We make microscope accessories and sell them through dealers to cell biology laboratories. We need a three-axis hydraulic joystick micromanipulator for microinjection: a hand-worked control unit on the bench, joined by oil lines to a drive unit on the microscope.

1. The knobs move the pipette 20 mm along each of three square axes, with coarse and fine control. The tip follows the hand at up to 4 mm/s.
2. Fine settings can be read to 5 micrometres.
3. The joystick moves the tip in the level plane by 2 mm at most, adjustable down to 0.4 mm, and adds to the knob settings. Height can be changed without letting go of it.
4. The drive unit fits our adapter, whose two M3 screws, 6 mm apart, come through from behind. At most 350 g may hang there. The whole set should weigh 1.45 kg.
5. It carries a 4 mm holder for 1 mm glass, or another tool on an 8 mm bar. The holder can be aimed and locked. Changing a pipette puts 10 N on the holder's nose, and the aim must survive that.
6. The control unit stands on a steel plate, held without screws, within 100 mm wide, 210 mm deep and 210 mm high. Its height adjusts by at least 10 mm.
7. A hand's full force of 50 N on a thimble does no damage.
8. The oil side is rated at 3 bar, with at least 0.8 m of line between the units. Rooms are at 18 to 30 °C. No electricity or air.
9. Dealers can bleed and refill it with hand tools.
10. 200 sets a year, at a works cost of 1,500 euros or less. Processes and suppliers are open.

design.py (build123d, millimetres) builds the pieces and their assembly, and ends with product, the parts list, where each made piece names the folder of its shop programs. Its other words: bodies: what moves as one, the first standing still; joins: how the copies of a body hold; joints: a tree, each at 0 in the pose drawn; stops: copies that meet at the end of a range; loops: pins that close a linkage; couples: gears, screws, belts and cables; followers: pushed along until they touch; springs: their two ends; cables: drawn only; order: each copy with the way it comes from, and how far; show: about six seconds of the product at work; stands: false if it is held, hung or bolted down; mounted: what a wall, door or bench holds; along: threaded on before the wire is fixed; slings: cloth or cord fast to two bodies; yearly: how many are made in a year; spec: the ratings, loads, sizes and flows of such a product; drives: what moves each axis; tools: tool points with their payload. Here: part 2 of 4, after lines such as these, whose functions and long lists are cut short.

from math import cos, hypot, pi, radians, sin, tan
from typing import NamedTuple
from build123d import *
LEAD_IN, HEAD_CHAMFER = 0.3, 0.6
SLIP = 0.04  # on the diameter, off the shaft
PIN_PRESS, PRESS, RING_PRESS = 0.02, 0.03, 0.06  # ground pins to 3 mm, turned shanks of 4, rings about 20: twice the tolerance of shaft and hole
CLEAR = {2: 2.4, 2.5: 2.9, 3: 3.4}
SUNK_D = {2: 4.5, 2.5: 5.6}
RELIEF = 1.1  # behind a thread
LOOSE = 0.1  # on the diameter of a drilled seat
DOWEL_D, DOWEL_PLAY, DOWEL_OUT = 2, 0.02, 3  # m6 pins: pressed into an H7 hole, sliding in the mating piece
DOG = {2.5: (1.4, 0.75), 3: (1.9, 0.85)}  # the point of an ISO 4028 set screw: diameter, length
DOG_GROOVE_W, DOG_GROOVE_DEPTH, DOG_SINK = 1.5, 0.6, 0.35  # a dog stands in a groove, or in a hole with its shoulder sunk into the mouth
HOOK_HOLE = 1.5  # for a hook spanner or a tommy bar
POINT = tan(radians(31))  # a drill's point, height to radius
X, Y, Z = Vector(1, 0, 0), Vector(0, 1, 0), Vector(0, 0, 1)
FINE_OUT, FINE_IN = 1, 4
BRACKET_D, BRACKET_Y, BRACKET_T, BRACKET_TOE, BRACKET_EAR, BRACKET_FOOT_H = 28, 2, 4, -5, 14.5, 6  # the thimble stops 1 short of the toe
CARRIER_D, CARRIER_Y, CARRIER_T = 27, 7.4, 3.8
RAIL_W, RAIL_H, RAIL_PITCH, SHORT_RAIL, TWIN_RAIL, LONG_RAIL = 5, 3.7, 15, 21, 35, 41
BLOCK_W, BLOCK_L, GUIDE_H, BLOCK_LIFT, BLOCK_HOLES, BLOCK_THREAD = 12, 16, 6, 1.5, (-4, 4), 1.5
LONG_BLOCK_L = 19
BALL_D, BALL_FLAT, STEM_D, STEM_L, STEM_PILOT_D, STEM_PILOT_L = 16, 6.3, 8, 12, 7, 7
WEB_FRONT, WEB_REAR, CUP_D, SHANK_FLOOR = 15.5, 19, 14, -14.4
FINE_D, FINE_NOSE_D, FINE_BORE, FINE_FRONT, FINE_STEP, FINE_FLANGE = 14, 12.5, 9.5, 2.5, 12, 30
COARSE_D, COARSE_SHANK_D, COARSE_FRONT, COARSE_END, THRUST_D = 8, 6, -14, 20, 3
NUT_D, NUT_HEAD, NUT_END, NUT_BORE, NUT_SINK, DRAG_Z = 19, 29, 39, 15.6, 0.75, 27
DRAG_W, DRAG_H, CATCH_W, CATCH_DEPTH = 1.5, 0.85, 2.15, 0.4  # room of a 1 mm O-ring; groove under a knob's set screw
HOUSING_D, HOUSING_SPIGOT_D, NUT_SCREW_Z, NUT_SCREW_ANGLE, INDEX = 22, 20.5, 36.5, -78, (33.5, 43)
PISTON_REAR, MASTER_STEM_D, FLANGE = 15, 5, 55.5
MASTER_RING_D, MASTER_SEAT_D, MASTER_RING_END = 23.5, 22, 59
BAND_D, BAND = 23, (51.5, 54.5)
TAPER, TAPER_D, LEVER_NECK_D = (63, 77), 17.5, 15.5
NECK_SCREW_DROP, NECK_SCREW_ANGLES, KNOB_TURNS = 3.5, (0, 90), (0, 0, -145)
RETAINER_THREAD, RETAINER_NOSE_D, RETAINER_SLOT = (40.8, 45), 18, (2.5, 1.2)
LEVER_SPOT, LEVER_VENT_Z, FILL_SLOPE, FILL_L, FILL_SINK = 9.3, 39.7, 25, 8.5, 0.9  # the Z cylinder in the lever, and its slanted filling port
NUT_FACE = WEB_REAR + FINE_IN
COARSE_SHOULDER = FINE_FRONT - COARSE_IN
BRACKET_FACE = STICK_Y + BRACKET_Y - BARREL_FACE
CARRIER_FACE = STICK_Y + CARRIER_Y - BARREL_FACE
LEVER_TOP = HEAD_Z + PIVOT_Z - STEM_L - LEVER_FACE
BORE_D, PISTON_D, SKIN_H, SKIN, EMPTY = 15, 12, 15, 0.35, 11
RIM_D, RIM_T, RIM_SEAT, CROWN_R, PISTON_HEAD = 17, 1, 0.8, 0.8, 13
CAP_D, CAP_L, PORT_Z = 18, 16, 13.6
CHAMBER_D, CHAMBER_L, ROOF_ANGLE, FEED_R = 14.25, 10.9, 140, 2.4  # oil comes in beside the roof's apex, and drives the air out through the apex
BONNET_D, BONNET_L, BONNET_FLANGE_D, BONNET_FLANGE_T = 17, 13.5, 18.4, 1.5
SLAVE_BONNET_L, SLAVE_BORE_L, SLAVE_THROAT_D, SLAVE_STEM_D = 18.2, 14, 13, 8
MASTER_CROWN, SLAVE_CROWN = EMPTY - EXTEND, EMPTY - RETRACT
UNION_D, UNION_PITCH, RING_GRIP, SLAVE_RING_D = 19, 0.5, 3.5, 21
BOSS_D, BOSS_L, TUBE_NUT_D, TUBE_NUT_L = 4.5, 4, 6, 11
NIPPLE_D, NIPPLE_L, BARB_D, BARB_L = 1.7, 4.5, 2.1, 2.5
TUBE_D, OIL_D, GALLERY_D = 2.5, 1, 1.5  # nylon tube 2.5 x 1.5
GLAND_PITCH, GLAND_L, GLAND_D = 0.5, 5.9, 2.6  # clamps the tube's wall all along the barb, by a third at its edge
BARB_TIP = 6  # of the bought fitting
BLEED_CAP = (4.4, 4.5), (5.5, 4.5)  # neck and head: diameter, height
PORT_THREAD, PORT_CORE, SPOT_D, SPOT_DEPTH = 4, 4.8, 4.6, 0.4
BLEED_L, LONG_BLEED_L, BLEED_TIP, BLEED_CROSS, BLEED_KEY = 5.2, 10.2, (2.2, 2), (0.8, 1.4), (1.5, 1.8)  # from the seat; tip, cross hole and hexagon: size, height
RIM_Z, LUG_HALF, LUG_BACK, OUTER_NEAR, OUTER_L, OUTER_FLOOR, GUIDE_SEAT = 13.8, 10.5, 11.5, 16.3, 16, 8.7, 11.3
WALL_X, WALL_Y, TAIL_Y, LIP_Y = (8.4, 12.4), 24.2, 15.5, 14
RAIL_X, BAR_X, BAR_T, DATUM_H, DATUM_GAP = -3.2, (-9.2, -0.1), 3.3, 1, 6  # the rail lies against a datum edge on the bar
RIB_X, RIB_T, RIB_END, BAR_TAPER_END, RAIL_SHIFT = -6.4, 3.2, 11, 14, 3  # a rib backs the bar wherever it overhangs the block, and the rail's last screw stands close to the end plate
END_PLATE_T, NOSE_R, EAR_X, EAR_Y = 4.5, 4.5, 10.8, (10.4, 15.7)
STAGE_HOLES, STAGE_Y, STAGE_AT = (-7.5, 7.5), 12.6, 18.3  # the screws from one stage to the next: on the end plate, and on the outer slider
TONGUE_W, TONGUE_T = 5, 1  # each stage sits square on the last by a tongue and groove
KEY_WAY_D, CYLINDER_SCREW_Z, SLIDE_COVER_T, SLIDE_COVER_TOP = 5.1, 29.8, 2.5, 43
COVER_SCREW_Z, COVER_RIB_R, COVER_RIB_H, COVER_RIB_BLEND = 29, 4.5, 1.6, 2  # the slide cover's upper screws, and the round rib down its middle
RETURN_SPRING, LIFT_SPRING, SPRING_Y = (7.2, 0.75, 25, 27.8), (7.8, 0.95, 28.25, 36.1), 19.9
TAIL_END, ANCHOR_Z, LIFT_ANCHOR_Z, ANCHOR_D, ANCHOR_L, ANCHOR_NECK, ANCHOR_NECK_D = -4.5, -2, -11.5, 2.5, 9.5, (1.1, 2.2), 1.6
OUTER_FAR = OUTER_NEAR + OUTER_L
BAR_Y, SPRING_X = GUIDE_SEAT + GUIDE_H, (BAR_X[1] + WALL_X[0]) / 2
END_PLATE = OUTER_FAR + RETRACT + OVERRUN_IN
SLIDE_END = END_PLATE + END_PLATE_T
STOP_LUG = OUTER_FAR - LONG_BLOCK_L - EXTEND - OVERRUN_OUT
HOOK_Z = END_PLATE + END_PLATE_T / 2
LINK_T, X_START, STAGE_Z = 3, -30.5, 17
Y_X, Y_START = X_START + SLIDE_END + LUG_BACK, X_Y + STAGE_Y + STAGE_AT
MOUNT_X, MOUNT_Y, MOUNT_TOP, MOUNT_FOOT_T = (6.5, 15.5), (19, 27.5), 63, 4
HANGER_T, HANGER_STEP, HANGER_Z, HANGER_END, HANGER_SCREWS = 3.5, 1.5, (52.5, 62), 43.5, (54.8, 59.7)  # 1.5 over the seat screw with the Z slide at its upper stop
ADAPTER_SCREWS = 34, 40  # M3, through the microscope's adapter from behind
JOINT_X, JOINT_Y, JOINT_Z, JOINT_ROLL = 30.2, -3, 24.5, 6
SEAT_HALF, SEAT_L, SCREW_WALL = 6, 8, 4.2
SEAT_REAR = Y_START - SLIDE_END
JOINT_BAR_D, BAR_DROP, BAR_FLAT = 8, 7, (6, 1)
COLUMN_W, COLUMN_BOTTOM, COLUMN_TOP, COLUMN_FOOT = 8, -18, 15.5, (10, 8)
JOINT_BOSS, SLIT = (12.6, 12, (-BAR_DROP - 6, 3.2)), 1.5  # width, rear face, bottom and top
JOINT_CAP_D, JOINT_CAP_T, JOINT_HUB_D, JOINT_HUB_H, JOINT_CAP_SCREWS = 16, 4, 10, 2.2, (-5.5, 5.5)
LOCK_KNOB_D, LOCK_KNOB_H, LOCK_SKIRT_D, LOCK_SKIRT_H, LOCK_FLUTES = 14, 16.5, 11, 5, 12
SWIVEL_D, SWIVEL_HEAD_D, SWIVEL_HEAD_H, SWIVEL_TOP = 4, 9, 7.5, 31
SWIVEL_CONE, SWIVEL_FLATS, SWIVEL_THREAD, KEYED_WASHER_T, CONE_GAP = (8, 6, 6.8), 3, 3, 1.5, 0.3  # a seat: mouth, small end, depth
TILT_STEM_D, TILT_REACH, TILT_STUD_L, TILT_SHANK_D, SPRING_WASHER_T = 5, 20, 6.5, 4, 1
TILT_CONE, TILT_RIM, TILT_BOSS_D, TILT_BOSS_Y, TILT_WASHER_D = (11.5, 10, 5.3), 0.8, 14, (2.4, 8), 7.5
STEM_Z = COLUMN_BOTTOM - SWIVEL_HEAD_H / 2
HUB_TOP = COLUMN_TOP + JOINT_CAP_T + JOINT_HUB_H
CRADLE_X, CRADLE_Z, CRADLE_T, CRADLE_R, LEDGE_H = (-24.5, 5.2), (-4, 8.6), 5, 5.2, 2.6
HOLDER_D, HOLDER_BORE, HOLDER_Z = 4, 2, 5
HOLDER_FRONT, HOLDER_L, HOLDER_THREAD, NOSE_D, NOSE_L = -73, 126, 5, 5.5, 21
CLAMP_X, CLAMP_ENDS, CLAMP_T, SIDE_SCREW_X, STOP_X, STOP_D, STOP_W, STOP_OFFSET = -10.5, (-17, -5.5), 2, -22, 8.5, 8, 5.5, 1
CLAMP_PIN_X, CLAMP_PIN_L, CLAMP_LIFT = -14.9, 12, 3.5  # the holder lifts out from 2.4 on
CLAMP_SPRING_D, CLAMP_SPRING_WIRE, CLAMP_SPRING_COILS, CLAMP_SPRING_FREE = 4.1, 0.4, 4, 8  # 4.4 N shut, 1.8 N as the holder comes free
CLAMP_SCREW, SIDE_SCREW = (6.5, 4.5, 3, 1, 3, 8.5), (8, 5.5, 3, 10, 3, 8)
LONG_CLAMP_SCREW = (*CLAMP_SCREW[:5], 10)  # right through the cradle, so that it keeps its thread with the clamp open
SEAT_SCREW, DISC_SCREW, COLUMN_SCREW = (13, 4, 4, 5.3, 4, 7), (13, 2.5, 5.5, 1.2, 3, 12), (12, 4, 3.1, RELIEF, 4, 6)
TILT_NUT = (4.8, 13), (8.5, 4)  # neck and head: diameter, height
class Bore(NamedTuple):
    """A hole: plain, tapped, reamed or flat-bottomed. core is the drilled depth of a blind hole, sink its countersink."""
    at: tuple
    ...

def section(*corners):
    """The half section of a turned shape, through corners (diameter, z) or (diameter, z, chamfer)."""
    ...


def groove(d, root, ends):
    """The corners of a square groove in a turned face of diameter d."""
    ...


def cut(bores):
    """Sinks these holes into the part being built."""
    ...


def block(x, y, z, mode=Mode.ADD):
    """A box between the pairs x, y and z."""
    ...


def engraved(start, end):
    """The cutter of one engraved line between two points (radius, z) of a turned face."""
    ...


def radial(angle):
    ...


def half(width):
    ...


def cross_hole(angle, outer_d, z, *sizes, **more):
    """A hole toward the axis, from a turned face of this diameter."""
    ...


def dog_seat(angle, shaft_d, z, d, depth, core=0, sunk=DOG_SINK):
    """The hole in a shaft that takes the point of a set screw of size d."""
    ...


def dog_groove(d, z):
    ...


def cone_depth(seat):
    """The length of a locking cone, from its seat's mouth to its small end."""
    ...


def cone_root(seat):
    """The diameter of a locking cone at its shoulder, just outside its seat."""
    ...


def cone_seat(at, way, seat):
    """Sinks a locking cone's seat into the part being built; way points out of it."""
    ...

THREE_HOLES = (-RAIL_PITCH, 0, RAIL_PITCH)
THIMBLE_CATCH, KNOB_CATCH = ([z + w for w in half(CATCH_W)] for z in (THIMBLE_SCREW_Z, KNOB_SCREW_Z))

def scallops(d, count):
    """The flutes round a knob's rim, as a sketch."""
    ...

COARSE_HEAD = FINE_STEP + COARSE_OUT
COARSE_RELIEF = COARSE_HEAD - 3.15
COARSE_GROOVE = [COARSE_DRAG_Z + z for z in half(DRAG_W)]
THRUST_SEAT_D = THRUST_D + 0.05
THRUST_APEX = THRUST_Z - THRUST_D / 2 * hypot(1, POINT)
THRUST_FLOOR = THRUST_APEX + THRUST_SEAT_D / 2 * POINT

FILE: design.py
def make_coarse_screw():
    """Threaded 8 x 2; its head is the outward stop, and holds an O-ring that drags a quarter as much as the thimble's. The piston's pilot runs in its bore, on the thrust ball."""
    shank, head = COARSE_SHANK_D - SLIP, FINE_BORE - 0.3
    with BuildPart() as screw:
        revolve(section((0, COARSE_FRONT), (shank, COARSE_FRONT, LEAD_IN), *groove(shank, COARSE_SHANK_D - 2 * CATCH_DEPTH, KNOB_CATCH), (shank, COARSE_SHOULDER),
                        (COARSE_D, COARSE_SHOULDER, 0.4), (COARSE_D, COARSE_RELIEF), (5.4, COARSE_RELIEF), (5.4, COARSE_HEAD), (head, COARSE_HEAD), *groove(head, FINE_BORE - 2 * DRAG_H, COARSE_GROOVE),
                        (head, COARSE_END, LEAD_IN), (THRUST_SEAT_D, COARSE_END), (THRUST_SEAT_D, THRUST_FLOOR), (0, THRUST_APEX)), Axis.Z)
    return screw.part


FINE_RELIEF = FINE_FLANGE - RELIEF


def make_fine_screw():
    """M14 x 0.5 outside, the coarse screw's nut inside, both lapped to their mates. Its flange is the outward stop, and runs in the nut's bore so that the thimble can't rock."""
    nose, flange, end = FINE_NOSE_D - SLIP, NUT_BORE - SLIP, FINE_FLANGE + 1
    with BuildPart() as screw:
        revolve(section((COARSE_D, FINE_FRONT), (nose, FINE_FRONT, 0.5), *groove(nose, FINE_NOSE_D - 2 * CATCH_DEPTH, THIMBLE_CATCH), (nose, WEB_REAR),
                        (FINE_D, WEB_REAR, LEAD_IN), (FINE_D, FINE_RELIEF), (13.2, FINE_RELIEF), (13.2, FINE_FLANGE),
                        (flange, FINE_FLANGE), (flange, end, 0.2), (FINE_BORE, end, LEAD_IN), (FINE_BORE, FINE_STEP), (COARSE_D, FINE_STEP)), Axis.Z)
    return screw.part


NUT_STEP = FINE_FLANGE - FINE_OUT
DRAG_GROOVE = [DRAG_Z + z for z in half(DRAG_W)]
NUT_SEAT = dog_seat(NUT_SCREW_ANGLE, NUT_D - SLIP, NUT_SCREW_Z, 2.5, (NUT_D - NUT_BORE) / 2 + 0.1, sunk=NUT_SINK)


def make_fine_nut():
    """The dog of the nut screw stands through its wall, and takes the oil's thrust and the torque at the stops in shear."""
    head = HOUSING_D - 0.05
    with BuildPart() as nut:
        revolve(section((FINE_D, NUT_FACE), (head, NUT_FACE, LEAD_IN), *groove(head, HOUSING_D + 0.2 - 2 * DRAG_H, DRAG_GROOVE), (head, NUT_HEAD),
                        (NUT_D - SLIP, NUT_HEAD), (NUT_D - SLIP, NUT_END, LEAD_IN), (NUT_BORE, NUT_END, LEAD_IN), (NUT_BORE, NUT_STEP), (FINE_D, NUT_STEP)), Axis.Z)
        cut([NUT_SEAT])
    return nut.part


HOUSING_BORES = [cross_hole(NUT_SCREW_ANGLE, HOUSING_D, NUT_SCREW_Z, 2.5, (HOUSING_D - NUT_D) / 2 + 0.2, "tap")]


def index_line():
    return Rot(0, 0, -90) * engraved(*((HOUSING_D / 2, z) for z in INDEX))


def make_barrel_housing():
    end, room = BRACKET_FACE + BRACKET_T, BONNET_D + 0.6
    with BuildPart() as housing:
        revolve(section((NUT_D, NUT_HEAD, LEAD_IN), (HOUSING_D, NUT_HEAD, LEAD_IN), (HOUSING_D, BRACKET_FACE), (HOUSING_SPIGOT_D + RING_PRESS, BRACKET_FACE), (HOUSING_SPIGOT_D + RING_PRESS, end, LEAD_IN),
                        (room, end, LEAD_IN), (room, NUT_END + 0.5), (NUT_D, NUT_END + 0.5)), Axis.Z)
        add(index_line(), mode=Mode.SUBTRACT)
        cut(HOUSING_BORES)
    return housing.part


BONNET_SEAT = FLANGE - BONNET_FLANGE_T


def union(rim, end):
    """The inside of a ring that draws a bonnet's flange against a cap, from its mouth inward. The cap is held still while the ring turns."""
    seat = rim - BONNET_FLANGE_T
    return (UNION_D, end), (UNION_D, rim), (UNION_D + 0.2, rim), (UNION_D + 0.2, seat), (BONNET_D, seat, 0.2)


MASTER_RING_SHOULDER, MASTER_GROOVE_Z = CARRIER_FACE + CARRIER_T, CARRIER_FACE + CARRIER_T / 2
MASTER_RING_HOOKS = [cross_hole(a, MASTER_RING_D, (MASTER_RING_SHOULDER + MASTER_RING_END) / 2 - 0.1, HOOK_HOLE, 1.2, core=1.2) for a in (90, 160)]


def make_master_ring():
    """The shut cylinder slips into its slider, is turned until its bleed screw looks down, and is locked by a dog screw in this groove."""
    seat = MASTER_SEAT_D - SLIP
    with BuildPart() as ring:
        revolve(section((BONNET_D, CARRIER_FACE), (seat, CARRIER_FACE, LEAD_IN), *dog_groove(seat, MASTER_GROOVE_Z), (seat, MASTER_RING_SHOULDER), (MASTER_RING_D, MASTER_RING_SHOULDER),
                        (MASTER_RING_D, MASTER_RING_END, LEAD_IN), *union(FLANGE, MASTER_RING_END)), Axis.Z)
        cut(MASTER_RING_HOOKS)
    return ring.part


MASTER_TOP, PILOT_END = FLANGE + MASTER_CROWN - SKIN, COARSE_END + 0.5
MASTER_SKIRT = MASTER_TOP - PISTON_HEAD


def make_master_piston():
    """Its pilot runs in the coarse screw, and the diaphragm centres its head."""
    with BuildPart() as piston:
        revolve(section((0, PISTON_REAR), (THRUST_D, PISTON_REAR, LEAD_IN), (THRUST_D, PILOT_END), (MASTER_STEM_D, PILOT_END, LEAD_IN), (MASTER_STEM_D, MASTER_SKIRT),
                        (PISTON_D - SLIP, MASTER_SKIRT, LEAD_IN), (PISTON_D - SLIP, MASTER_TOP), (0, MASTER_TOP)), Axis.Z)
        fillet(piston.edges().filter_by(GeomType.CIRCLE).sort_by(Axis.Z)[-1], CROWN_R)
        fillet(piston.edges().sort_by_distance((0, 0, MASTER_SKIRT)).filter_by(GeomType.CIRCLE)[0], 1)
    return piston.part


# ======================================================================== Cylinders


def roof(r):
    """The height of a chamber's conical roof, so far from the axis."""
    return CHAMBER_L + (CHAMBER_D / 2 - r) / tan(radians(ROOF_ANGLE / 2))


def port(mouth, way, reach, sunk=0):
    """An M3 port with a conical seat, and the oil way behind it to this depth; way points out of it."""
    return [Bore(tuple(mouth), -way, 3, PORT_THREAD + sunk, "tap", PORT_CORE + sunk), Bore(tuple(mouth), -way, OIL_D, reach, core=reach)]


def cap_port(way, r):
    """A radial port whose oil way ends so far from the axis."""
    return port(way * CAP_D / 2 + Z * PORT_Z, way, CAP_D / 2 - r)


def feed(way):
    """The hole that leads a port's oil down into the chamber, beside the apex."""
    return Bore(tuple(way * FEED_R), Z, GALLERY_D, PORT_Z + OIL_D / 2 + 0.1, "flat")


MASTER_PORTS = [*cap_port(Y, FEED_R), cross_hole(180, CAP_D, PORT_Z, HOOK_HOLE, 2, core=2)]  # for filling, and a hole for the hook spanner
SLAVE_SPOT = Bore((CAP_D / 2, 0, PORT_Z), -X, SPOT_D, SPOT_DEPTH, "flat")
SLAVE_PORTS = [*cap_port(X, FEED_R), *cap_port(-X, 0), cross_hole(90, CAP_D, PORT_Z, HOOK_HOLE, 2, core=2)]  # tube, bleeder and hook spanner
CHAMBER = (CHAMBER_D, CHAMBER_L), (CHAMBER_D, 0, 0.2), (UNION_D, 0, LEAD_IN), (UNION_D, RING_GRIP), (CAP_D, RING_GRIP + (UNION_D - CAP_D) / 2)
NIPPLE_ROOT, NIPPLE_TIP = CAP_L + BOSS_L, CAP_L + BOSS_L + NIPPLE_L
BARB_EDGE, GALLERY_END = NIPPLE_TIP - BARB_L, CAP_L + 0.5


def make_master_cap():
    """The tube goes over the barb of its nipple, which leaves from the roof's apex."""
    root = BOSS_D - 0.7
    with BuildPart() as cap:
        revolve(section((GALLERY_D, GALLERY_END), (GALLERY_D, roof(GALLERY_D / 2)), *CHAMBER, (CAP_D, CAP_L, 0.8), (root, CAP_L), (root, CAP_L + RELIEF), (BOSS_D, CAP_L + RELIEF),
                        (BOSS_D, NIPPLE_ROOT, LEAD_IN), (NIPPLE_D, NIPPLE_ROOT), (NIPPLE_D, BARB_EDGE), (BARB_D, BARB_EDGE), (NIPPLE_D, NIPPLE_TIP, 0.15), (OIL_D, NIPPLE_TIP),
                        (OIL_D, GALLERY_END + (GALLERY_D - OIL_D) / 2 * POINT)), Axis.Z)
        cut([feed(Y), *MASTER_PORTS])
    return cap.part


def make_slave_cap():
    """The bleeder opens at the roof's apex."""
    with BuildPart() as cap:
        revolve(section((0, roof(0)), *CHAMBER, (CAP_D, CAP_L, LEAD_IN), (0, CAP_L)), Axis.Z)
        cut([feed(X), SLAVE_SPOT, *SLAVE_PORTS])
    return cap.part


LEVER_PORT_Z = FLANGE + PORT_Z
LEVER_SPOT_FACE = Bore((0, HOUSING_D / 2, LEVER_PORT_Z), -Y, SPOT_D + 0.4, HOUSING_D / 2 - LEVER_SPOT, "flat")
FILL_WAY = (-X).rotate(Axis.Y, FILL_SLOPE)
FILL_MOUTH = Vector(-FEED_R, 0, FLANGE + roof(FEED_R)) + FILL_WAY * FILL_L
LEVER_PORTS = [*port(Y * LEVER_SPOT + Z * LEVER_PORT_Z, Y, LEVER_SPOT), *port(FILL_MOUTH, FILL_WAY, FILL_L + 0.6, FILL_SINK),
               cross_hole(90, HOUSING_D, LEVER_VENT_Z, 1, (HOUSING_D - NUT_D) / 2 + 0.1)]  # tube, filling port and vent
NECK_TAPS = [cross_hole(a, LEVER_NECK_D, LEVER_TOP - NECK_SCREW_DROP, 3, (LEVER_NECK_D - STEM_PILOT_D) / 2 + 0.5, "tap") for a in NECK_SCREW_ANGLES]
BAND_TAP = cross_hole(0, BAND_D, sum(BAND) / 2, 2, (BAND_D - BONNET_FLANGE_D) / 2 + 0.1, "tap")
STEM_SOCKET = Bore((0, 0, LEVER_TOP), -Z, STEM_PILOT_D, STEM_PILOT_L + 0.3, "ream", STEM_PILOT_L + 1.3, STEM_PILOT_D + 2 * LEAD_IN)
LEVER_THREAD = RETAINER_THREAD[0] - 0.5, RETAINER_THREAD[1] + 0.5
LEVER_RELIEF = LEVER_THREAD[1], LEVER_THREAD[1] + 2


def make_lever_body():
    """One piece from the fine nut to the ball's stem, with the Z cylinder's chamber bored in it: the hand's torque passes no oil seal, and the tube leaves the roof's apex straight to the rear."""
    pilot = BONNET_FLANGE_D + LOOSE
    with BuildPart() as body:
        revolve(section((NUT_D, NUT_HEAD, LEAD_IN), (HOUSING_D, NUT_HEAD, LEAD_IN), (HOUSING_D, BAND[0]), (BAND_D, BAND[0], 0.2), (BAND_D, BAND[1], 0.2), (HOUSING_D, BAND[1]),
                        (HOUSING_D, TAPER[0]), (TAPER_D, TAPER[1]), (LEVER_NECK_D, TAPER[1]), (LEVER_NECK_D, LEVER_TOP, 0.5), (0, LEVER_TOP),
                        (0, FLANGE + roof(0)), (CHAMBER_D, FLANGE + CHAMBER_L), (CHAMBER_D, FLANGE, 0.2), (pilot, FLANGE),
                        (pilot, LEVER_RELIEF[1], 0.2), (UNION_D + 0.2, LEVER_RELIEF[1]), (UNION_D + 0.2, LEVER_RELIEF[0]), (UNION_D, LEVER_RELIEF[0])), Axis.Z)
        add(index_line(), mode=Mode.SUBTRACT)
        cut([STEM_SOCKET, LEVER_SPOT_FACE, *LEVER_PORTS, *NECK_TAPS, BAND_TAP, *HOUSING_BORES])
    return body.part


RETAINER_END = RETAINER_THREAD[0] - RETAINER_SLOT[1] - 0.3


def make_retaining_ring():
    """Centres the Z bonnet's end and clamps it in the lever, while the set screw in the lever's band keeps the bonnet from turning; slotted for a tube spanner."""
    start, end = RETAINER_THREAD
    with BuildPart() as ring:
        revolve(section((BORE_D, RETAINER_END), (RETAINER_NOSE_D, RETAINER_END), (RETAINER_NOSE_D, start - 0.2), (UNION_D, start + 0.3), (UNION_D, end, LEAD_IN),
                        (BONNET_D, end, 0.2), (BONNET_D, FLANGE - BONNET_L), (BORE_D, FLANGE - BONNET_L)), Axis.Z)
        block(half(UNION_D), half(RETAINER_SLOT[0]), (RETAINER_END, RETAINER_END + RETAINER_SLOT[1]), Mode.SUBTRACT)
    return ring.part


BLEED_CROSS_HOLE = cross_hole(0, BLEED_TIP[0], BLEED_CROSS[1], BLEED_CROSS[0], BLEED_TIP[0])
BLEED_FLOOR = BLEED_CROSS[1] - 0.3


def make_bleeder(length):
    """A hollow screw whose cone shuts a port's oil way; z = 0 is the seat. Eased half a turn, it passes oil or air by its cross hole and its bore."""
    (tip_d, tip_l), (key, depth) = BLEED_TIP, BLEED_KEY
    with BuildPart() as screw:
        revolve(section((0, -0.2), (OIL_D - 0.4, -0.2), (tip_d, (tip_d - OIL_D) / 2), (tip_d, tip_l), (3, tip_l + (3 - tip_d) / 2), (3, length, 0.2), (key, length),
                        (key, length - depth), (OIL_D, length - depth - (key - OIL_D) / 2 * POINT), (OIL_D, BLEED_FLOOR), (0, BLEED_FLOOR - OIL_D / 2 * POINT)), Axis.Z)
        extrude(hex_socket(length, key + 0.02, depth), depth, mode=Mode.SUBTRACT)
        cut([BLEED_CROSS_HOLE])
    return screw.part


def make_bleed_screw():
    return make_bleeder(BLEED_L)


def make_long_bleed_screw():
    return make_bleeder(LONG_BLEED_L)


CAP_NUT_THREAD = Bore((0, 0, 0), Z, 3, 6.5, "tap", 7.5)


def make_cap_nut(neck, head):
    """z = 0 is the face that bears; the head is knurled."""
    (neck_d, neck_h), (head_d, head_h) = neck, head
    with BuildPart() as nut:
        revolve(section((0, 0), (neck_d, 0, 0.2), (neck_d, neck_h), (head_d, neck_h, LEAD_IN), (head_d, neck_h + head_h, HEAD_CHAMFER), (0, neck_h + head_h)), Axis.Z)
        cut([CAP_NUT_THREAD])
    return nut.part


def make_bleed_cap():
    """Locks and covers the X slave's long bleed screw; taking it off opens nothing."""
    return make_cap_nut(*BLEED_CAP)


def make_tube_nut():
    """Clamps the tube on the barb of the cap's nipple."""
    core = BOSS_D - GLAND_PITCH
    with BuildPart() as nut:
        revolve(section((0, 0), (TUBE_NUT_D, 0, 0.2), (TUBE_NUT_D, TUBE_NUT_L, HEAD_CHAMFER), (0, TUBE_NUT_L)), Axis.Z)
        revolve(section((0, 0), (BOSS_D, 0), (BOSS_D, BOSS_L + 0.5), (core, BOSS_L + 0.5), (core, GLAND_L),
                        (GLAND_D, GLAND_L + (core - GLAND_D) / 2 * POINT), (GLAND_D, TUBE_NUT_L), (0, TUBE_NUT_L)), Axis.Z, mode=Mode.SUBTRACT)
    return nut.part


BONNET_RIM = (BORE_D, -RIM_SEAT, LEAD_IN), (RIM_D + 0.5, -RIM_SEAT), (RIM_D + 0.5, 0), (BONNET_FLANGE_D, 0), (BONNET_FLANGE_D, -BONNET_FLANGE_T), (BONNET_D - SLIP, -BONNET_FLANGE_T)


def make_bonnet():
    """The master's diaphragm rolls in its bore; its open end vents the dry side."""
    with BuildPart() as bonnet:
        revolve(section(*BONNET_RIM, (BONNET_D - SLIP, -BONNET_L, 0.2), (BORE_D, -BONNET_L)), Axis.Z)
    return bonnet.part


SLAVE_GROOVE_Z = RIM_Z - CYLINDER_SCREW_Z + (DOG_GROOVE_W - DOG[2.5][0]) / 2


def make_slave_bonnet():
    """The slide's ball guide alone leads the piston through its throat. The oil seats the far flank of its groove on the dogs of two set screws."""
    d = BONNET_D - SLIP
    with BuildPart() as bonnet:
        revolve(section(*BONNET_RIM, *dog_groove(d, SLAVE_GROOVE_Z)[::-1], (d, -SLAVE_BONNET_L, LEAD_IN), (SLAVE_THROAT_D, -SLAVE_BONNET_L, LEAD_IN),
                        (SLAVE_THROAT_D, -SLAVE_BORE_L), (BORE_D, -SLAVE_BORE_L)), Axis.Z)
    return bonnet.part


def make_diaphragm(crown):
    """A rolling diaphragm as it lies with its crown at this height."""
    cup = PISTON_D - 0.2  # stretched over the piston
    r, gap = (BORE_D + cup) / 4, (BORE_D - cup) / 4
    fold = (crown - RIM_T + pi * (gap - SKIN / 2) - SKIN_H) / 2  # both walls and the roll add up to its height
    with BuildPart() as diaphragm:
        revolve(section((BORE_D - 2 * SKIN, 0), (RIM_D, 0), (RIM_D, -RIM_T), (BORE_D, -RIM_T), (BORE_D, fold), (BORE_D - 2 * SKIN, fold)), Axis.Z)
        with BuildSketch(Plane.XZ) as top:
            Polygon((0, crown), (cup / 2 + SKIN, crown), (cup / 2 + SKIN, fold), (cup / 2, fold), (cup / 2, crown - SKIN), (0, crown - SKIN), align=None)
            for corner, radius in (((cup / 2 + SKIN, crown), CROWN_R + SKIN), ((cup / 2, crown - SKIN), CROWN_R)):
                fillet(top.vertices().sort_by_distance(corner)[0], radius)
        revolve(axis=Axis.Z)
        with BuildSketch(Plane.XZ):
            with Locations((r, fold)):
                Circle(gap)
                Circle(gap - SKIN, mode=Mode.SUBTRACT)
                Rectangle(3 * gap, 2 * gap, align=(Align.CENTER, Align.MIN), mode=Mode.SUBTRACT)
        revolve(axis=Axis.Z)
    return diaphragm.part


SLAVE_RING_END = RIM_Z - OUTER_NEAR
SLAVE_RING_HOOKS = [cross_hole(a, SLAVE_RING_D, -BONNET_FLANGE_T / 2, HOOK_HOLE, (SLAVE_RING_D - UNION_D) / 2 + 0.1) for a in (0, 180)]


def make_slave_ring():
    with BuildPart() as ring:
        revolve(section((BONNET_D, SLAVE_RING_END), (SLAVE_RING_D, SLAVE_RING_END, 0.5), (SLAVE_RING_D, RING_GRIP, 0.4), *union(0, RING_GRIP)), Axis.Z)
        cut(SLAVE_RING_HOOKS)
    return ring.part


SLAVE_TOP, SLAVE_STUD_END = RIM_Z - SLAVE_CROWN + SKIN, SLIDE_END + TONGUE_T - 0.3
SLAVE_SKIRT = SLAVE_TOP + PISTON_HEAD
TOMMY_HOLE = cross_hole(0, SLAVE_STEM_D, END_PLATE - 2.5, HOOK_HOLE, SLAVE_STEM_D)  # beyond the diaphragm's reach


def make_slave_piston():
    with BuildPart() as piston:
        revolve(section((0, SLAVE_TOP), (PISTON_D - SLIP, SLAVE_TOP), (PISTON_D - SLIP, SLAVE_SKIRT, LEAD_IN), (SLAVE_STEM_D, SLAVE_SKIRT), (SLAVE_STEM_D, END_PLATE, LEAD_IN),
                        (2.3, END_PLATE), (2.3, END_PLATE + RELIEF), (3, END_PLATE + RELIEF), (3, SLAVE_STUD_END, LEAD_IN), (0, SLAVE_STUD_END)), Axis.Z)
        fillet(piston.edges().filter_by(GeomType.CIRCLE).sort_by(Axis.Z)[0], CROWN_R)
        cut([TOMMY_HOLE])
    return piston.part


def make_barb_fitting():
    """M3 barb fitting with its gasket; z = 0 is the sealing face."""
    with BuildPart() as fitting:
        revolve(section((OIL_D, -2.8), (3, -2.8, 0.3), (3, 0), (4.4, 0), (4.4, 0.5), (1.6, 0.5), (1.6, 4.8), (2.1, 4.8), (1.4, BARB_TIP), (OIL_D, BARB_TIP)), Axis.Z)
        with BuildSketch(Plane.XY.offset(0.5)):
            RegularPolygon(2, 6, major_radius=False)
            Circle(OIL_D / 2, mode=Mode.SUBTRACT)
        extrude(amount=3)
    return fitting.part


# ======================================================================== Drive slides

BLOCK_MID = OUTER_FAR - LONG_BLOCK_L / 2
RAIL_MID = STOP_LUG + 0.2 + LONG_RAIL / 2
LINK_SCREWS, LINK_DOWELS = (19.3, 29), (10, 24.2)
WALL_MID = sum(WALL_X) / 2
GROOVE_W, GROOVE_DEPTH = TONGUE_W + SLIP, TONGUE_T + 0.2
STAGE_TAPS = [Bore((x, -LUG_BACK, z), Y, 2.5, 4.3, "tap", 5.2) for z in (STAGE_AT, COVER_SCREW_Z) for x in STAGE_HOLES]
KEY_WAYS = [Bore((RAIL_X + x, -LUG_BACK, BLOCK_MID), Y, KEY_WAY_D, LUG_BACK + OUTER_FLOOR, "flat") for x in BLOCK_HOLES]  # a straight key reaches the block's screws
BLOCK_SCREWS = [Bore((RAIL_X + x, OUTER_FLOOR, BLOCK_MID), Y, CLEAR[2], GUIDE_SEAT - OUTER_FLOOR, sink=SUNK_D[2]) for x in BLOCK_HOLES]
WALL_BORES = [*(Bore((WALL_MID, WALL_Y, z), -Y, 2.5, 6, "tap", 7) for z in LINK_SCREWS), *(Bore((WALL_MID, WALL_Y, z), -Y, DOWEL_D, DOWEL_OUT + 0.3, "ream", DOWEL_OUT + 1.5) for z in LINK_DOWELS)]
CYLINDER_TAPS = [cross_hole(a, 2 * LUG_HALF, CYLINDER_SCREW_Z, 2.5, LUG_HALF - BONNET_D / 2 + 0.2, "tap") for a in (180, 0)]
TAIL_BORE = Bore((WALL_X[1], SPRING_Y, ANCHOR_Z), -X, ANCHOR_D, WALL_X[1] - WALL_X[0], "ream")
CHANNEL = [RAIL_X + x for x in half(BLOCK_W + 0.1)]


def make_outer_slider():
    """A block bored for the cylinder, with a channel for the guide, a groove in its back for the stage that carries it, and a tail for the spring."""
    with BuildPart() as slider:
        with BuildSketch(Plane.XY.offset(OUTER_NEAR)):
            Polygon((-LUG_HALF, -LUG_BACK), (LUG_HALF, -LUG_BACK), (LUG_HALF, OUTER_FLOOR), (WALL_X[1], GUIDE_SEAT), (WALL_X[1], LIP_Y), (-LUG_HALF, LIP_Y), align=None)
            Circle(BONNET_D / 2, mode=Mode.SUBTRACT)
        extrude(amount=OUTER_L)
        block(CHANNEL, (GUIDE_SEAT, LIP_Y), (OUTER_NEAR, OUTER_FAR), Mode.SUBTRACT)
        block(half(GROOVE_W), (-LUG_BACK, GROOVE_DEPTH - LUG_BACK), (OUTER_NEAR, OUTER_FAR), Mode.SUBTRACT)
        block(WALL_X, (LIP_Y, WALL_Y), (OUTER_NEAR, OUTER_FAR))
        block(WALL_X, (TAIL_Y, WALL_Y), (TAIL_END, OUTER_NEAR))
        cut([*STAGE_TAPS, *KEY_WAYS, *BLOCK_SCREWS, *WALL_BORES, *CYLINDER_TAPS, TAIL_BORE])
    return slider.part


SLIDE_COVER_FACE = -LUG_BACK - SLIDE_COVER_T
SLIDE_COVER_BORES = [Bore((b.at[0], SLIDE_COVER_FACE, b.at[2]), Y, CLEAR[2.5], SLIDE_COVER_T, sink=SUNK_D[2.5]) for b in STAGE_TAPS]


def make_slide_cover():
    """Closes the front of the Z slide and shields its piston."""
    bottom = STAGE_AT - 3.5
    with BuildPart() as cover:
        with BuildSketch(Plane.XY.offset(bottom)) as plan:
            with Locations((0, SLIDE_COVER_FACE - COVER_RIB_H + COVER_RIB_R)):
                Circle(COVER_RIB_R)
            with Locations((0, SLIDE_COVER_FACE)):
                Rectangle(2 * EAR_X, 2 * COVER_RIB_R, align=(Align.CENTER, Align.MIN))
            fillet(plan.vertices().sort_by_distance((0, SLIDE_COVER_FACE))[:2], COVER_RIB_BLEND)
        extrude(amount=SLIDE_COVER_TOP - bottom)
        with BuildSketch(Plane.XZ.offset(LUG_BACK)) as front:
            Polygon((-EAR_X, bottom), (EAR_X, bottom), (EAR_X, OUTER_FAR), (NOSE_R, SLIDE_COVER_TOP), (-NOSE_R, SLIDE_COVER_TOP), (-EAR_X, OUTER_FAR), align=None)
            chamfer(front.vertices().group_by(Axis.Y)[0], 0.5)
        extrude(amount=SLIDE_COVER_T + COVER_RIB_R, mode=Mode.INTERSECT)
        cut(SLIDE_COVER_BORES)
    return cover.part

BAR_BACK, RIB_BACK, BAR_END = BAR_Y + BAR_T, BAR_Y + BAR_T + RIB_T, STOP_LUG - 2
LONG_RAIL_HOLES = [z + RAIL_SHIFT for z in THREE_HOLES]
RAIL_BORES = [Bore((RAIL_X, BAR_BACK, RAIL_MID + LONG_RAIL_HOLES[0]), -Y, CLEAR[2.5], BAR_T),
              *(Bore((RAIL_X, RIB_BACK, RAIL_MID + z), -Y, CLEAR[2.5], BAR_T + RIB_T, sink=SUNK_D[2.5]) for z in LONG_RAIL_HOLES[1:])]
HOOK_BORE = Bore((BAR_X[1], SPRING_Y, HOOK_Z), -X, ANCHOR_D, 4.3, "ream", 4.9)
END_PLATE_BORES = [Bore((0, 0, END_PLATE), Z, 3, END_PLATE_T + TONGUE_T, "tap"), *(Bore((x, STAGE_Y, END_PLATE), Z, CLEAR[2.5], END_PLATE_T, sink=SUNK_D[2.5]) for x in STAGE_HOLES)]
TONGUE_Y = (1 - NOSE_R, STAGE_Y + 2)


def make_inner_slider():
    """A ribbed bar with a datum edge for the rail, the piston's plate and its tongue at one end and the stop at the other."""
    left, right = BAR_X
    datum, root = RAIL_X - RAIL_W / 2, (left + 1.8, END_PLATE)
    with BuildPart() as slider:
        block(BAR_X, (BAR_Y, BAR_BACK), (BAR_END, END_PLATE))
        block((RIB_X, right), (BAR_BACK, RIB_BACK), (RIB_END, SLIDE_END))
        block(BAR_X, (BAR_Y - 4, BAR_Y), (BAR_END, STOP_LUG))
        with BuildSketch(Plane.XZ.offset(-BAR_Y)) as edge:
            Polygon((left, STOP_LUG + DATUM_GAP), (datum, STOP_LUG + DATUM_GAP), (datum, END_PLATE - DATUM_GAP), root, (right, END_PLATE), (right, SLIDE_END), (left, SLIDE_END), align=None)
            fillet(edge.vertices().sort_by_distance(root)[0], 2.6)
        extrude(amount=DATUM_H)
        with BuildSketch(Plane.XZ):
            Polygon((left, BAR_END), (RIB_X, BAR_END), (left, BAR_TAPER_END), align=None)
        extrude(amount=-BAR_BACK, mode=Mode.SUBTRACT)
        with BuildSketch(Plane.XY.offset(END_PLATE)):
            Circle(NOSE_R)
            Polygon((-NOSE_R, 0), (NOSE_R, 0), (EAR_X, EAR_Y[0]), (EAR_X, EAR_Y[1]), (right, EAR_Y[1]), (right, BAR_BACK), (left, BAR_BACK),
                    (left, EAR_Y[1]), (-EAR_X, EAR_Y[1]), (-EAR_X, EAR_Y[0]), align=None)
        extrude(amount=END_PLATE_T)
        block(half(TONGUE_W), TONGUE_Y, (SLIDE_END, SLIDE_END + TONGUE_T))
        cut([*RAIL_BORES, HOOK_BORE, *END_PLATE_BORES])
    return slider.part


LOOP_OUT = [ANCHOR_NECK_D / 2 + wire for _, wire, _, _ in (RETURN_SPRING, RETURN_SPRING, LIFT_SPRING)]  # X, Y, Z: from a post's axis to the spring's end
SPRING_ENDS = [(z - out, HOOK_Z + out) for z, out in zip((ANCHOR_Z, ANCHOR_Z, LIFT_ANCHOR_Z), LOOP_OUT)]
RETURN_L, _, LIFT_SPRING_L = (top - foot for foot, top in SPRING_ENDS)
ANCHOR_MID = sum(ANCHOR_NECK) / 2


def make_spring_post():
    """The spring's loop lies in its neck."""
    d = ANCHOR_D + PIN_PRESS
    with BuildPart() as post:
        revolve(section((0, 0), (d, 0, 0.2), *groove(d, ANCHOR_NECK_D, ANCHOR_NECK), (d, ANCHOR_L, LEAD_IN), (0, ANCHOR_L)), Axis.Z)
    return post.part


def coil(d, wire, length):
    with BuildPart() as spring:
        Cylinder(d / 2, length, align=(Align.CENTER, Align.CENTER, Align.MIN))
        Hole(d / 2 - wire)
    return spring.part


def looped_coil(sizes, length):
    d, wire, coils, _ = sizes
    with BuildPart() as spring:
        with Locations((0, 0, d / 2)):
            add(coil(d + 0.04, wire + 0.04, length - d))
        for z, out, angle in ((d / 2, -Z, 0), (length - d / 2, Z, 360 * coils)):
            with BuildSketch(Plane((0, 0, z), x_dir=radial(angle), z_dir=out)):
                with Locations(((d - wire) / 2, 0)):
                    Circle(wire / 2)
            revolve(axis=Axis((0, 0, z), radial(angle).cross(out)), revolution_arc=180)
    return spring.part


def make_return_spring():
    return looped_coil(RETURN_SPRING, RETURN_L)


def make_lift_spring():
    """Holds the Z stage up against the oil, from a leg of the link plate; its loops stand at right angles."""
    return looped_coil(LIFT_SPRING, LIFT_SPRING_L)


LINK_BORES = [*(Bore((X_START + STAGE_AT, WALL_Y, STAGE_Z + z), Y, CLEAR[2.5], LINK_T) for z in STAGE_HOLES), *(Bore((WALL_MID, WALL_Y, z), Y, CLEAR[2.5], LINK_T) for z in LINK_SCREWS),
              *(Bore((WALL_MID, WALL_Y, z), Y, DOWEL_D + DOWEL_PLAY, LINK_T, "ream") for z in LINK_DOWELS), Bore((SPRING_X, WALL_Y, LIFT_ANCHOR_Z), Y, ANCHOR_D, LINK_T, "ream")]


def make_link_plate():
    """Dowelled on the Z slide's back; its tongue sets the X slide square to that, and its leg holds the lift spring."""
    left, right, back = X_START + STAGE_AT - 3, WALL_X[1] + 0.1, WALL_Y + LINK_T
    bottom, top, toe = STAGE_Z - LUG_HALF, STAGE_Z + LUG_HALF, LIFT_ANCHOR_Z - 2.5
    with BuildPart() as plate:
        with BuildSketch(Plane.XZ.offset(-WALL_Y)):
            Polygon((left, bottom), (-2, bottom), (SPRING_X - 2.5, toe), (SPRING_X + 2.5, toe), (right, bottom), (right, OUTER_FAR), (2, OUTER_FAR), (-4, top), (left, top), align=None)
        extrude(amount=-LINK_T)
        block((X_START + OUTER_NEAR, X_START + OUTER_FAR), (back, back + TONGUE_T), [STAGE_Z + z for z in half(TONGUE_W)])
        cut(LINK_BORES)
    return plate.part


HANGER_X = sum(MOUNT_X) / 2 + 1.5
MOUNT_BORES = [*(Bore((x, STAGE_Y, SLIDE_END), Z, 2.5, MOUNT_FOOT_T, "tap") for x in STAGE_HOLES), *(Bore((HANGER_X, MOUNT_Y[0], z), Y, 2.5, MOUNT_Y[1] - MOUNT_Y[0], "tap") for z in HANGER_SCREWS)]


def make_mount_post():
    side = STAGE_HOLES[1] + 2.3
    with BuildPart() as post:
        with BuildSketch(Plane.XY.offset(SLIDE_END)) as sole:
            Polygon((-side, STAGE_Y - 3), (-NOSE_R, TONGUE_Y[0]), (NOSE_R, TONGUE_Y[0]), (side, STAGE_Y - 3), (side, MOUNT_Y[0]), (MOUNT_X[1], MOUNT_Y[0]),
                    (MOUNT_X[1], MOUNT_Y[1]), (MOUNT_X[0], MOUNT_Y[1]), (-side, STAGE_Y + 2), align=None)
            fillet(sole.vertices().sort_by_distance((side, MOUNT_Y[0], 0))[0], 3.2)  # the notch clears the joint's disc screw
        extrude(amount=MOUNT_FOOT_T)
        block(MOUNT_X, MOUNT_Y, (SLIDE_END, MOUNT_TOP))
        block(half(GROOVE_W), (TONGUE_Y[0], MOUNT_Y[1]), (SLIDE_END, SLIDE_END + GROOVE_DEPTH), Mode.SUBTRACT)
        cut(MOUNT_BORES)
    return post.part


HANGER_FRONT = MOUNT_Y[0] - HANGER_T
HANGER_BORES = [*(Bore((HANGER_X, HANGER_FRONT, z), Y, CLEAR[2.5], HANGER_T) for z in HANGER_SCREWS),
                *(Bore((x, HANGER_FRONT, HANGER_Z[0] + 2.7), Y, 3, HANGER_T + HANGER_STEP, "tap") for x in ADAPTER_SCREWS)]


def make_mount_bracket():
    """The step in its back lies against the post's side and sets it square; the adapter goes on that back, clear of the joint."""
    low, high = HANGER_Z
    with BuildPart() as bracket:
        with BuildSketch(Plane.XZ.offset(-HANGER_FRONT)):
            Polygon((MOUNT_X[0] + 3, low), (HANGER_END, low), (HANGER_END, low + 5), (HANGER_END - 15, high), (MOUNT_X[0] + 3, high), align=None)
        extrude(amount=-HANGER_T - HANGER_STEP)
        block(MOUNT_X, MOUNT_Y, HANGER_Z, Mode.SUBTRACT)
        cut(HANGER_BORES)
    return bracket.part


SEAT_FRONT, SEAT_SCREW_X = SEAT_REAR - SEAT_L, Y_X + STAGE_Y
SEAT_TOP = JOINT_Z + JOINT_BAR_D / 2 + SCREW_WALL
SEAT_BORES = [*(Bore((SEAT_SCREW_X, SEAT_FRONT, STAGE_Z + z), Y, 2.5, SEAT_L, "tap") for z in STAGE_HOLES),
              Bore((JOINT_X, SEAT_FRONT, JOINT_Z), Y, JOINT_BAR_D, SEAT_L, "ream", sink=JOINT_BAR_D + 2 * LEAD_IN),
              Bore((JOINT_X, SEAT_REAR - SEAT_L / 2, SEAT_TOP), -Z, 4, SCREW_WALL + 0.6, "tap")]


def make_tool_seat():
    left, right, bottom = JOINT_X - SEAT_HALF, SEAT_SCREW_X + 3, STAGE_Z - 10
    with BuildPart() as seat:
        with BuildSketch(Plane.XZ.offset(-SEAT_FRONT)) as front:
            Polygon((SEAT_SCREW_X - 3, bottom), (right, bottom), (right, SEAT_TOP), (left, SEAT_TOP), (left, JOINT_Z - SEAT_HALF), align=None)
            chamfer(front.vertices().group_by(Axis.Y)[-1], 1.5)
        extrude(amount=-SEAT_L)
        block((left, right), (SEAT_REAR - GROOVE_DEPTH, SEAT_REAR), [STAGE_Z + z for z in half(GROOVE_W)], Mode.SUBTRACT)
        cut(SEAT_BORES)
    return seat.part


# ======================================================================== Universal joint and holder

BAR_FRONT, BAR_REAR = COLUMN_W / 2 + SLIT, SEAT_REAR - JOINT_Y
DISC_Y, FLAT_AT, FLAT_R = (BAR_FRONT + JOINT_BOSS[1]) / 2, BAR_REAR - SEAT_L / 2, JOINT_BAR_D / 2 - BAR_FLAT[1]


def make_joint_bar():
    """The seat screw stands on its flat, so that it can neither turn nor pull out."""
    with BuildPart() as bar:
        revolve(section((0, BAR_FRONT), (JOINT_BAR_D - SLIP, BAR_FRONT, LEAD_IN), (JOINT_BAR_D - SLIP, BAR_REAR, LEAD_IN), (0, BAR_REAR)), Axis.Z)
        block(half(JOINT_BAR_D), (-FLAT_R, -JOINT_BAR_D), [FLAT_AT + z for z in half(BAR_FLAT[0])], Mode.SUBTRACT)
    return bar.part


COLUMN_HEAD_T, JAW_X = 3, JOINT_BOSS[0] / 2
BAR_SEAT = Bore((0, JOINT_BOSS[1], -BAR_DROP), -Y, JOINT_BAR_D, JOINT_BOSS[1] - BAR_FRONT, sink=JOINT_BAR_D + 2 * LEAD_IN)
COLUMN_BORES = [Bore((0, 0, COLUMN_TOP), -Z, SWIVEL_D + LOOSE, COLUMN_TOP - COLUMN_BOTTOM), *(Bore((x, 0, COLUMN_TOP), -Z, 2, COLUMN_HEAD_T, "tap") for x in JOINT_CAP_SCREWS)]
JAW_BORES = [Bore((-JAW_X, DISC_Y, 0), X, CLEAR[3], JAW_X - SLIT / 2), Bore((JAW_X, DISC_Y, 0), -X, 3, JAW_X - SLIT / 2, "tap")]


def make_joint_column():
    """Its boss is a clamp on the bar: one slit opens it, a second frees the left jaw from the column, and the disc screw draws it shut."""
    width, rear, (bottom, top) = JOINT_BOSS
    with BuildPart() as column:
        block(half(COLUMN_W), half(COLUMN_W), (COLUMN_BOTTOM, COLUMN_TOP))
        block(half(COLUMN_FOOT[0]), half(COLUMN_FOOT[0]), (COLUMN_BOTTOM, COLUMN_BOTTOM + COLUMN_FOOT[1]))
        block((-JOINT_CAP_D / 2, JOINT_CAP_D / 2 + 1), half(COLUMN_W), (COLUMN_TOP - COLUMN_HEAD_T, COLUMN_TOP))
        block(half(width), (COLUMN_W / 2, rear), (bottom, top))
        block(half(SLIT), (BAR_FRONT, rear), (-BAR_DROP, top), Mode.SUBTRACT)
        with BuildSketch(Plane.YZ.offset(SLIT / 2)):
            with Locations((BAR_FRONT - SLIT / 2, (bottom + top) / 2)):
                SlotCenterToCenter(top - bottom, SLIT, rotation=90)
        extrude(amount=-width, mode=Mode.SUBTRACT)
        cut([BAR_SEAT, *COLUMN_BORES, *JAW_BORES])
        cone_seat((0, 0, COLUMN_BOTTOM), -Z, SWIVEL_CONE)
    return column.part


JOINT_CAP_BORES = [Bore((x, 0, JOINT_CAP_T), -Z, CLEAR[2], JOINT_CAP_T) for x in JOINT_CAP_SCREWS]
JOINT_CAP_SPOTS = [Bore((x, 0, JOINT_CAP_T + JOINT_HUB_H), -Z, 4.2, JOINT_HUB_H, "flat") for x in JOINT_CAP_SCREWS]


def make_joint_cap():
    top = JOINT_CAP_T + JOINT_HUB_H
    with BuildPart() as cap:
        revolve(section((SWIVEL_D + LOOSE, 0), (JOINT_CAP_D, 0, LEAD_IN), (JOINT_CAP_D, JOINT_CAP_T, LEAD_IN), (JOINT_HUB_D, JOINT_CAP_T), (JOINT_HUB_D, top), (SWIVEL_D + LOOSE, top)), Axis.Z)
        cut([*JOINT_CAP_SPOTS, *JOINT_CAP_BORES])
    return cap.part


KEYED_HOLE = SWIVEL_D + LOOSE, SWIVEL_FLATS + LOOSE / 2


def keyed_disc(d):
    with BuildPart() as washer:
        with BuildSketch():
            Circle(d / 2)
            Rectangle(*KEYED_HOLE, mode=Mode.SUBTRACT)
        extrude(amount=KEYED_WASHER_T)
    return washer.part


def make_keyed_washer():
    """Turns with the spindle, on its flats: it is the second friction face, and keeps the cap from unscrewing the knob."""
    return keyed_disc(JOINT_HUB_D)


def make_tilt_washer():
    """Lies sunk in the cradle, on the stem's flats, so that the cradle cannot unscrew the tilt nut."""
    return keyed_disc(TILT_WASHER_D)


LOCK_THREAD = Bore((0, 0, 0), Z, SWIVEL_THREAD, 9, "tap", 11)


def make_lock_knob():
    with BuildPart() as knob:
        revolve(section((0, 0), (LOCK_SKIRT_D, 0, 0.5), (LOCK_SKIRT_D, LOCK_SKIRT_H), (LOCK_KNOB_D, LOCK_SKIRT_H, 0.5), (LOCK_KNOB_D, LOCK_KNOB_H, 1), (0, LOCK_KNOB_H)), Axis.Z)
        extrude(Pos(0, 0, LOCK_SKIRT_H) * scallops(LOCK_KNOB_D, LOCK_FLUTES), LOCK_KNOB_H - LOCK_SKIRT_H, mode=Mode.SUBTRACT)
        cut([LOCK_THREAD])
    return knob.part


STEM_SHOULDER = SWIVEL_HEAD_D / 2
SWIVEL_BORES = [Bore((0, -STEM_SHOULDER, STEM_Z), Y, TILT_SHANK_D, SWIVEL_HEAD_D, "ream")]
FLATS_Z, TILT_FLATS_Z = ((top - KEYED_WASHER_T - 0.5, top - 0.3) for top in (HUB_TOP + KEYED_WASHER_T, TILT_REACH))


def stud(flats, end):
    """The corners of the threaded end beyond a keyed washer."""
    root = SWIVEL_THREAD - 0.7
    return (SWIVEL_D, flats[1], 0.2), (root, flats[1]), (root, flats[1] + RELIEF), (SWIVEL_THREAD, flats[1] + RELIEF), (SWIVEL_THREAD, end, 0.4), (0, end)


def cut_flats(flats):
    """Cuts the flats for a keyed washer on the part being built."""
    for side in (-1, 1):
        block(half(SWIVEL_D), (side * SWIVEL_FLATS / 2, side * SWIVEL_D), flats, Mode.SUBTRACT)


def make_swivel_spindle():
    """The knob draws its cone into the column's foot."""
    bottom, shoulder, cone_end = COLUMN_BOTTOM - SWIVEL_HEAD_H, COLUMN_BOTTOM - CONE_GAP, COLUMN_BOTTOM + cone_depth(SWIVEL_CONE)
    with BuildPart() as spindle:
        revolve(section((0, bottom), (SWIVEL_HEAD_D, bottom, HEAD_CHAMFER), (SWIVEL_HEAD_D, shoulder, 0.2),
                        (cone_root(SWIVEL_CONE), shoulder), (SWIVEL_CONE[1], cone_end, 0.2), (SWIVEL_D, cone_end), *stud(FLATS_Z, SWIVEL_TOP)), Axis.Z)
        cut_flats(FLATS_Z)
        cut(SWIVEL_BORES)
    return spindle.part


TILT_MOUTH, TILT_STEM_END = TILT_REACH - TILT_BOSS_Y[1], TILT_REACH + TILT_STUD_L
TILT_RIM_Z = TILT_MOUTH - CONE_GAP - TILT_RIM, TILT_MOUTH - CONE_GAP


def make_tilt_stem():
    """The tilt nut draws the cradle on its cone; z = 0 is the spindle's axis."""
    rim, cone_end = cone_root(TILT_CONE), TILT_MOUTH + cone_depth(TILT_CONE)
    with BuildPart() as stem:
        revolve(section((0, -3.5), (TILT_SHANK_D + PRESS, -3.5, 0.5), (TILT_SHANK_D + PRESS, STEM_SHOULDER), (TILT_STEM_D, STEM_SHOULDER), (TILT_STEM_D, TILT_RIM_Z[0]),
                        (rim, TILT_RIM_Z[0], 0.2), (rim, TILT_RIM_Z[1]), (TILT_CONE[1], cone_end, 0.2), (SWIVEL_D, cone_end), *stud(TILT_FLATS_Z, TILT_STEM_END)), Axis.Z)
        cut_flats(TILT_FLATS_Z)
    return stem.part


HOLDER_Y = -HOLDER_D / 2
SIDE_LUG = (CRADLE_X[0], SIDE_SCREW_X + 2.5), (-4.6, 0), (-2, HOLDER_Z - HOLDER_D / 2 - 0.3)
CRADLE_BORES = [Bore((0, 0, 0), Y, SWIVEL_D + 0.2, TILT_BOSS_Y[1]), Bore((0, 0, 0), Y, TILT_WASHER_D + 0.2, KEYED_WASHER_T, "flat"),
                Bore((CLAMP_X, 0, 0), Y, 3, CRADLE_T, "tap"), Bore((CLAMP_PIN_X, 0, 0), Y, DOWEL_D + LOOSE, CRADLE_T, "ream"),
                Bore((SIDE_SCREW_X, HOLDER_Y, SIDE_LUG[2][0]), Z, 3, SIDE_LUG[2][1] - SIDE_LUG[2][0], "tap")]


def make_cradle():
    """The holder lies in the corner between its face and its ledge."""
    with BuildPart() as cradle:
        with BuildSketch(Plane.XZ) as face:
            Polygon((CRADLE_X[0], SIDE_LUG[2][0]), (SIDE_LUG[0][1], SIDE_LUG[2][0]), (SIDE_LUG[0][1] + 2, CRADLE_Z[0]), (-CRADLE_R, CRADLE_Z[0]), (-CRADLE_R / 2, -CRADLE_R),
                    (CRADLE_X[1], -CRADLE_R), (CRADLE_X[1], CRADLE_Z[1]), (CRADLE_X[0], CRADLE_Z[1]), align=None)
            chamfer(face.vertices().group_by(Axis.X)[-1], 2.5)
        extrude(amount=-CRADLE_T)
        block((CRADLE_X[0], CRADLE_X[1] - 2.5), (-LEDGE_H, 0), (HOLDER_Z + HOLDER_D / 2, CRADLE_Z[1]))
        block(*SIDE_LUG)
        with BuildSketch(Plane.XZ.offset(-TILT_BOSS_Y[1])):
            Circle(TILT_BOSS_D / 2)
        extrude(amount=TILT_BOSS_Y[1] - TILT_BOSS_Y[0])
        cut(CRADLE_BORES)
        cone_seat((0, TILT_BOSS_Y[1], 0), Y, TILT_CONE)
    return cradle.part


CLAMP_FRONT = -HOLDER_D - CLAMP_T
CLAMP_BORES = [Bore((CLAMP_X, CLAMP_FRONT, 0), Y, CLEAR[3], CLAMP_T), Bore((CLAMP_PIN_X, CLAMP_FRONT, 0), Y, DOWEL_D, CLAMP_T, "ream")]


def make_clamp_plate():
    """Its heel stands on the cradle, its toe presses the holder; a pin keeps it square, and a spring lifts it as the screw is eased."""
    with BuildPart() as plate:
        block(CLAMP_ENDS, (CLAMP_FRONT, -HOLDER_D), (CRADLE_Z[0], HOLDER_Z + 0.6))
        block(CLAMP_ENDS, (-HOLDER_D, 0), (CRADLE_Z[0], CRADLE_Z[0] + 1.8))
        cut(CLAMP_BORES)
    return plate.part


def make_clamp_spring():
    return coil(CLAMP_SPRING_D, CLAMP_SPRING_WIRE, HOLDER_D)


def make_thumbscrew(head_d, head_h, neck_d, neck_l, d, length):
    """z = 0 is the tip; the head is knurled."""
    head = length + neck_l
    neck = [(d, length), (neck_d, length)] * (neck_d != d)
    with BuildPart() as screw:
        revolve(section((0, 0), (d, 0, 0.4), *neck, (neck_d, head), (head_d, head, 0.5), (head_d, head + head_h, HEAD_CHAMFER), (0, head + head_h)), Axis.Z)
    return screw.part


def make_clamp_screw():
    return make_thumbscrew(*CLAMP_SCREW)


def make_long_clamp_screw():
    return make_thumbscrew(*LONG_CLAMP_SCREW)


def make_side_screw():
    return make_thumbscrew(*SIDE_SCREW)


def make_tilt_nut():
    return make_cap_nut(*TILT_NUT)


def make_seat_screw():
    return make_thumbscrew(*SEAT_SCREW)


def make_disc_screw():
    return make_thumbscrew(*DISC_SCREW)


def make_column_screw():
    return make_thumbscrew(*COLUMN_SCREW)


STOP_BORES = [Bore((-STOP_OFFSET, 0, STOP_W / 2), -Z, HOLDER_D + LOOSE, STOP_W), Bore((STOP_D / 2, 0, 0), -X, 3, (STOP_D - HOLDER_D) / 2 + STOP_OFFSET + 0.8, "tap")]


def make_stop_collar():
    """Pushed up to the cradle, it brings the holder back to the same depth after a change of pipette; bored off centre, for the screw's thread."""
    with BuildPart() as collar:
        revolve(section((0, -STOP_W / 2), (STOP_D, -STOP_W / 2, LEAD_IN), (STOP_D, STOP_W / 2, LEAD_IN), (0, STOP_W / 2)), Axis.Z)
        cut(STOP_BORES)
    return collar.part


def make_pipette_holder():
    with BuildPart() as holder:
        revolve(section((HOLDER_BORE, 0), (HOLDER_D, 0, LEAD_IN), (HOLDER_D, HOLDER_L, LEAD_IN), (HOLDER_BORE, HOLDER_L)), Axis.Z)
    return holder.part


SEAL_L, GLASS_D, NOSE_STEP = 1.8, 1.2, -9  # for 1 mm glass


def make_nose_cap():
    """Squeezes the seal on the glass; z = 0 is the holder's end."""
    tip = HOLDER_THREAD - NOSE_L
    with BuildPart() as cap:
        revolve(section((HOLDER_D, HOLDER_THREAD), (NOSE_D, HOLDER_THREAD, 0.2), (NOSE_D, -3.5), (2.6, tip + 3), (2.4, tip, 0.2), (GLASS_D, tip), (GLASS_D, NOSE_STEP - 0.4 * POINT), (HOLDER_BORE, NOSE_STEP), (HOLDER_BORE, -SEAL_L),
                        (HOLDER_D - GLAND_PITCH, -SEAL_L), (HOLDER_D - GLAND_PITCH, -0.8), (HOLDER_D, -0.8)), Axis.Z)
    return cap.part
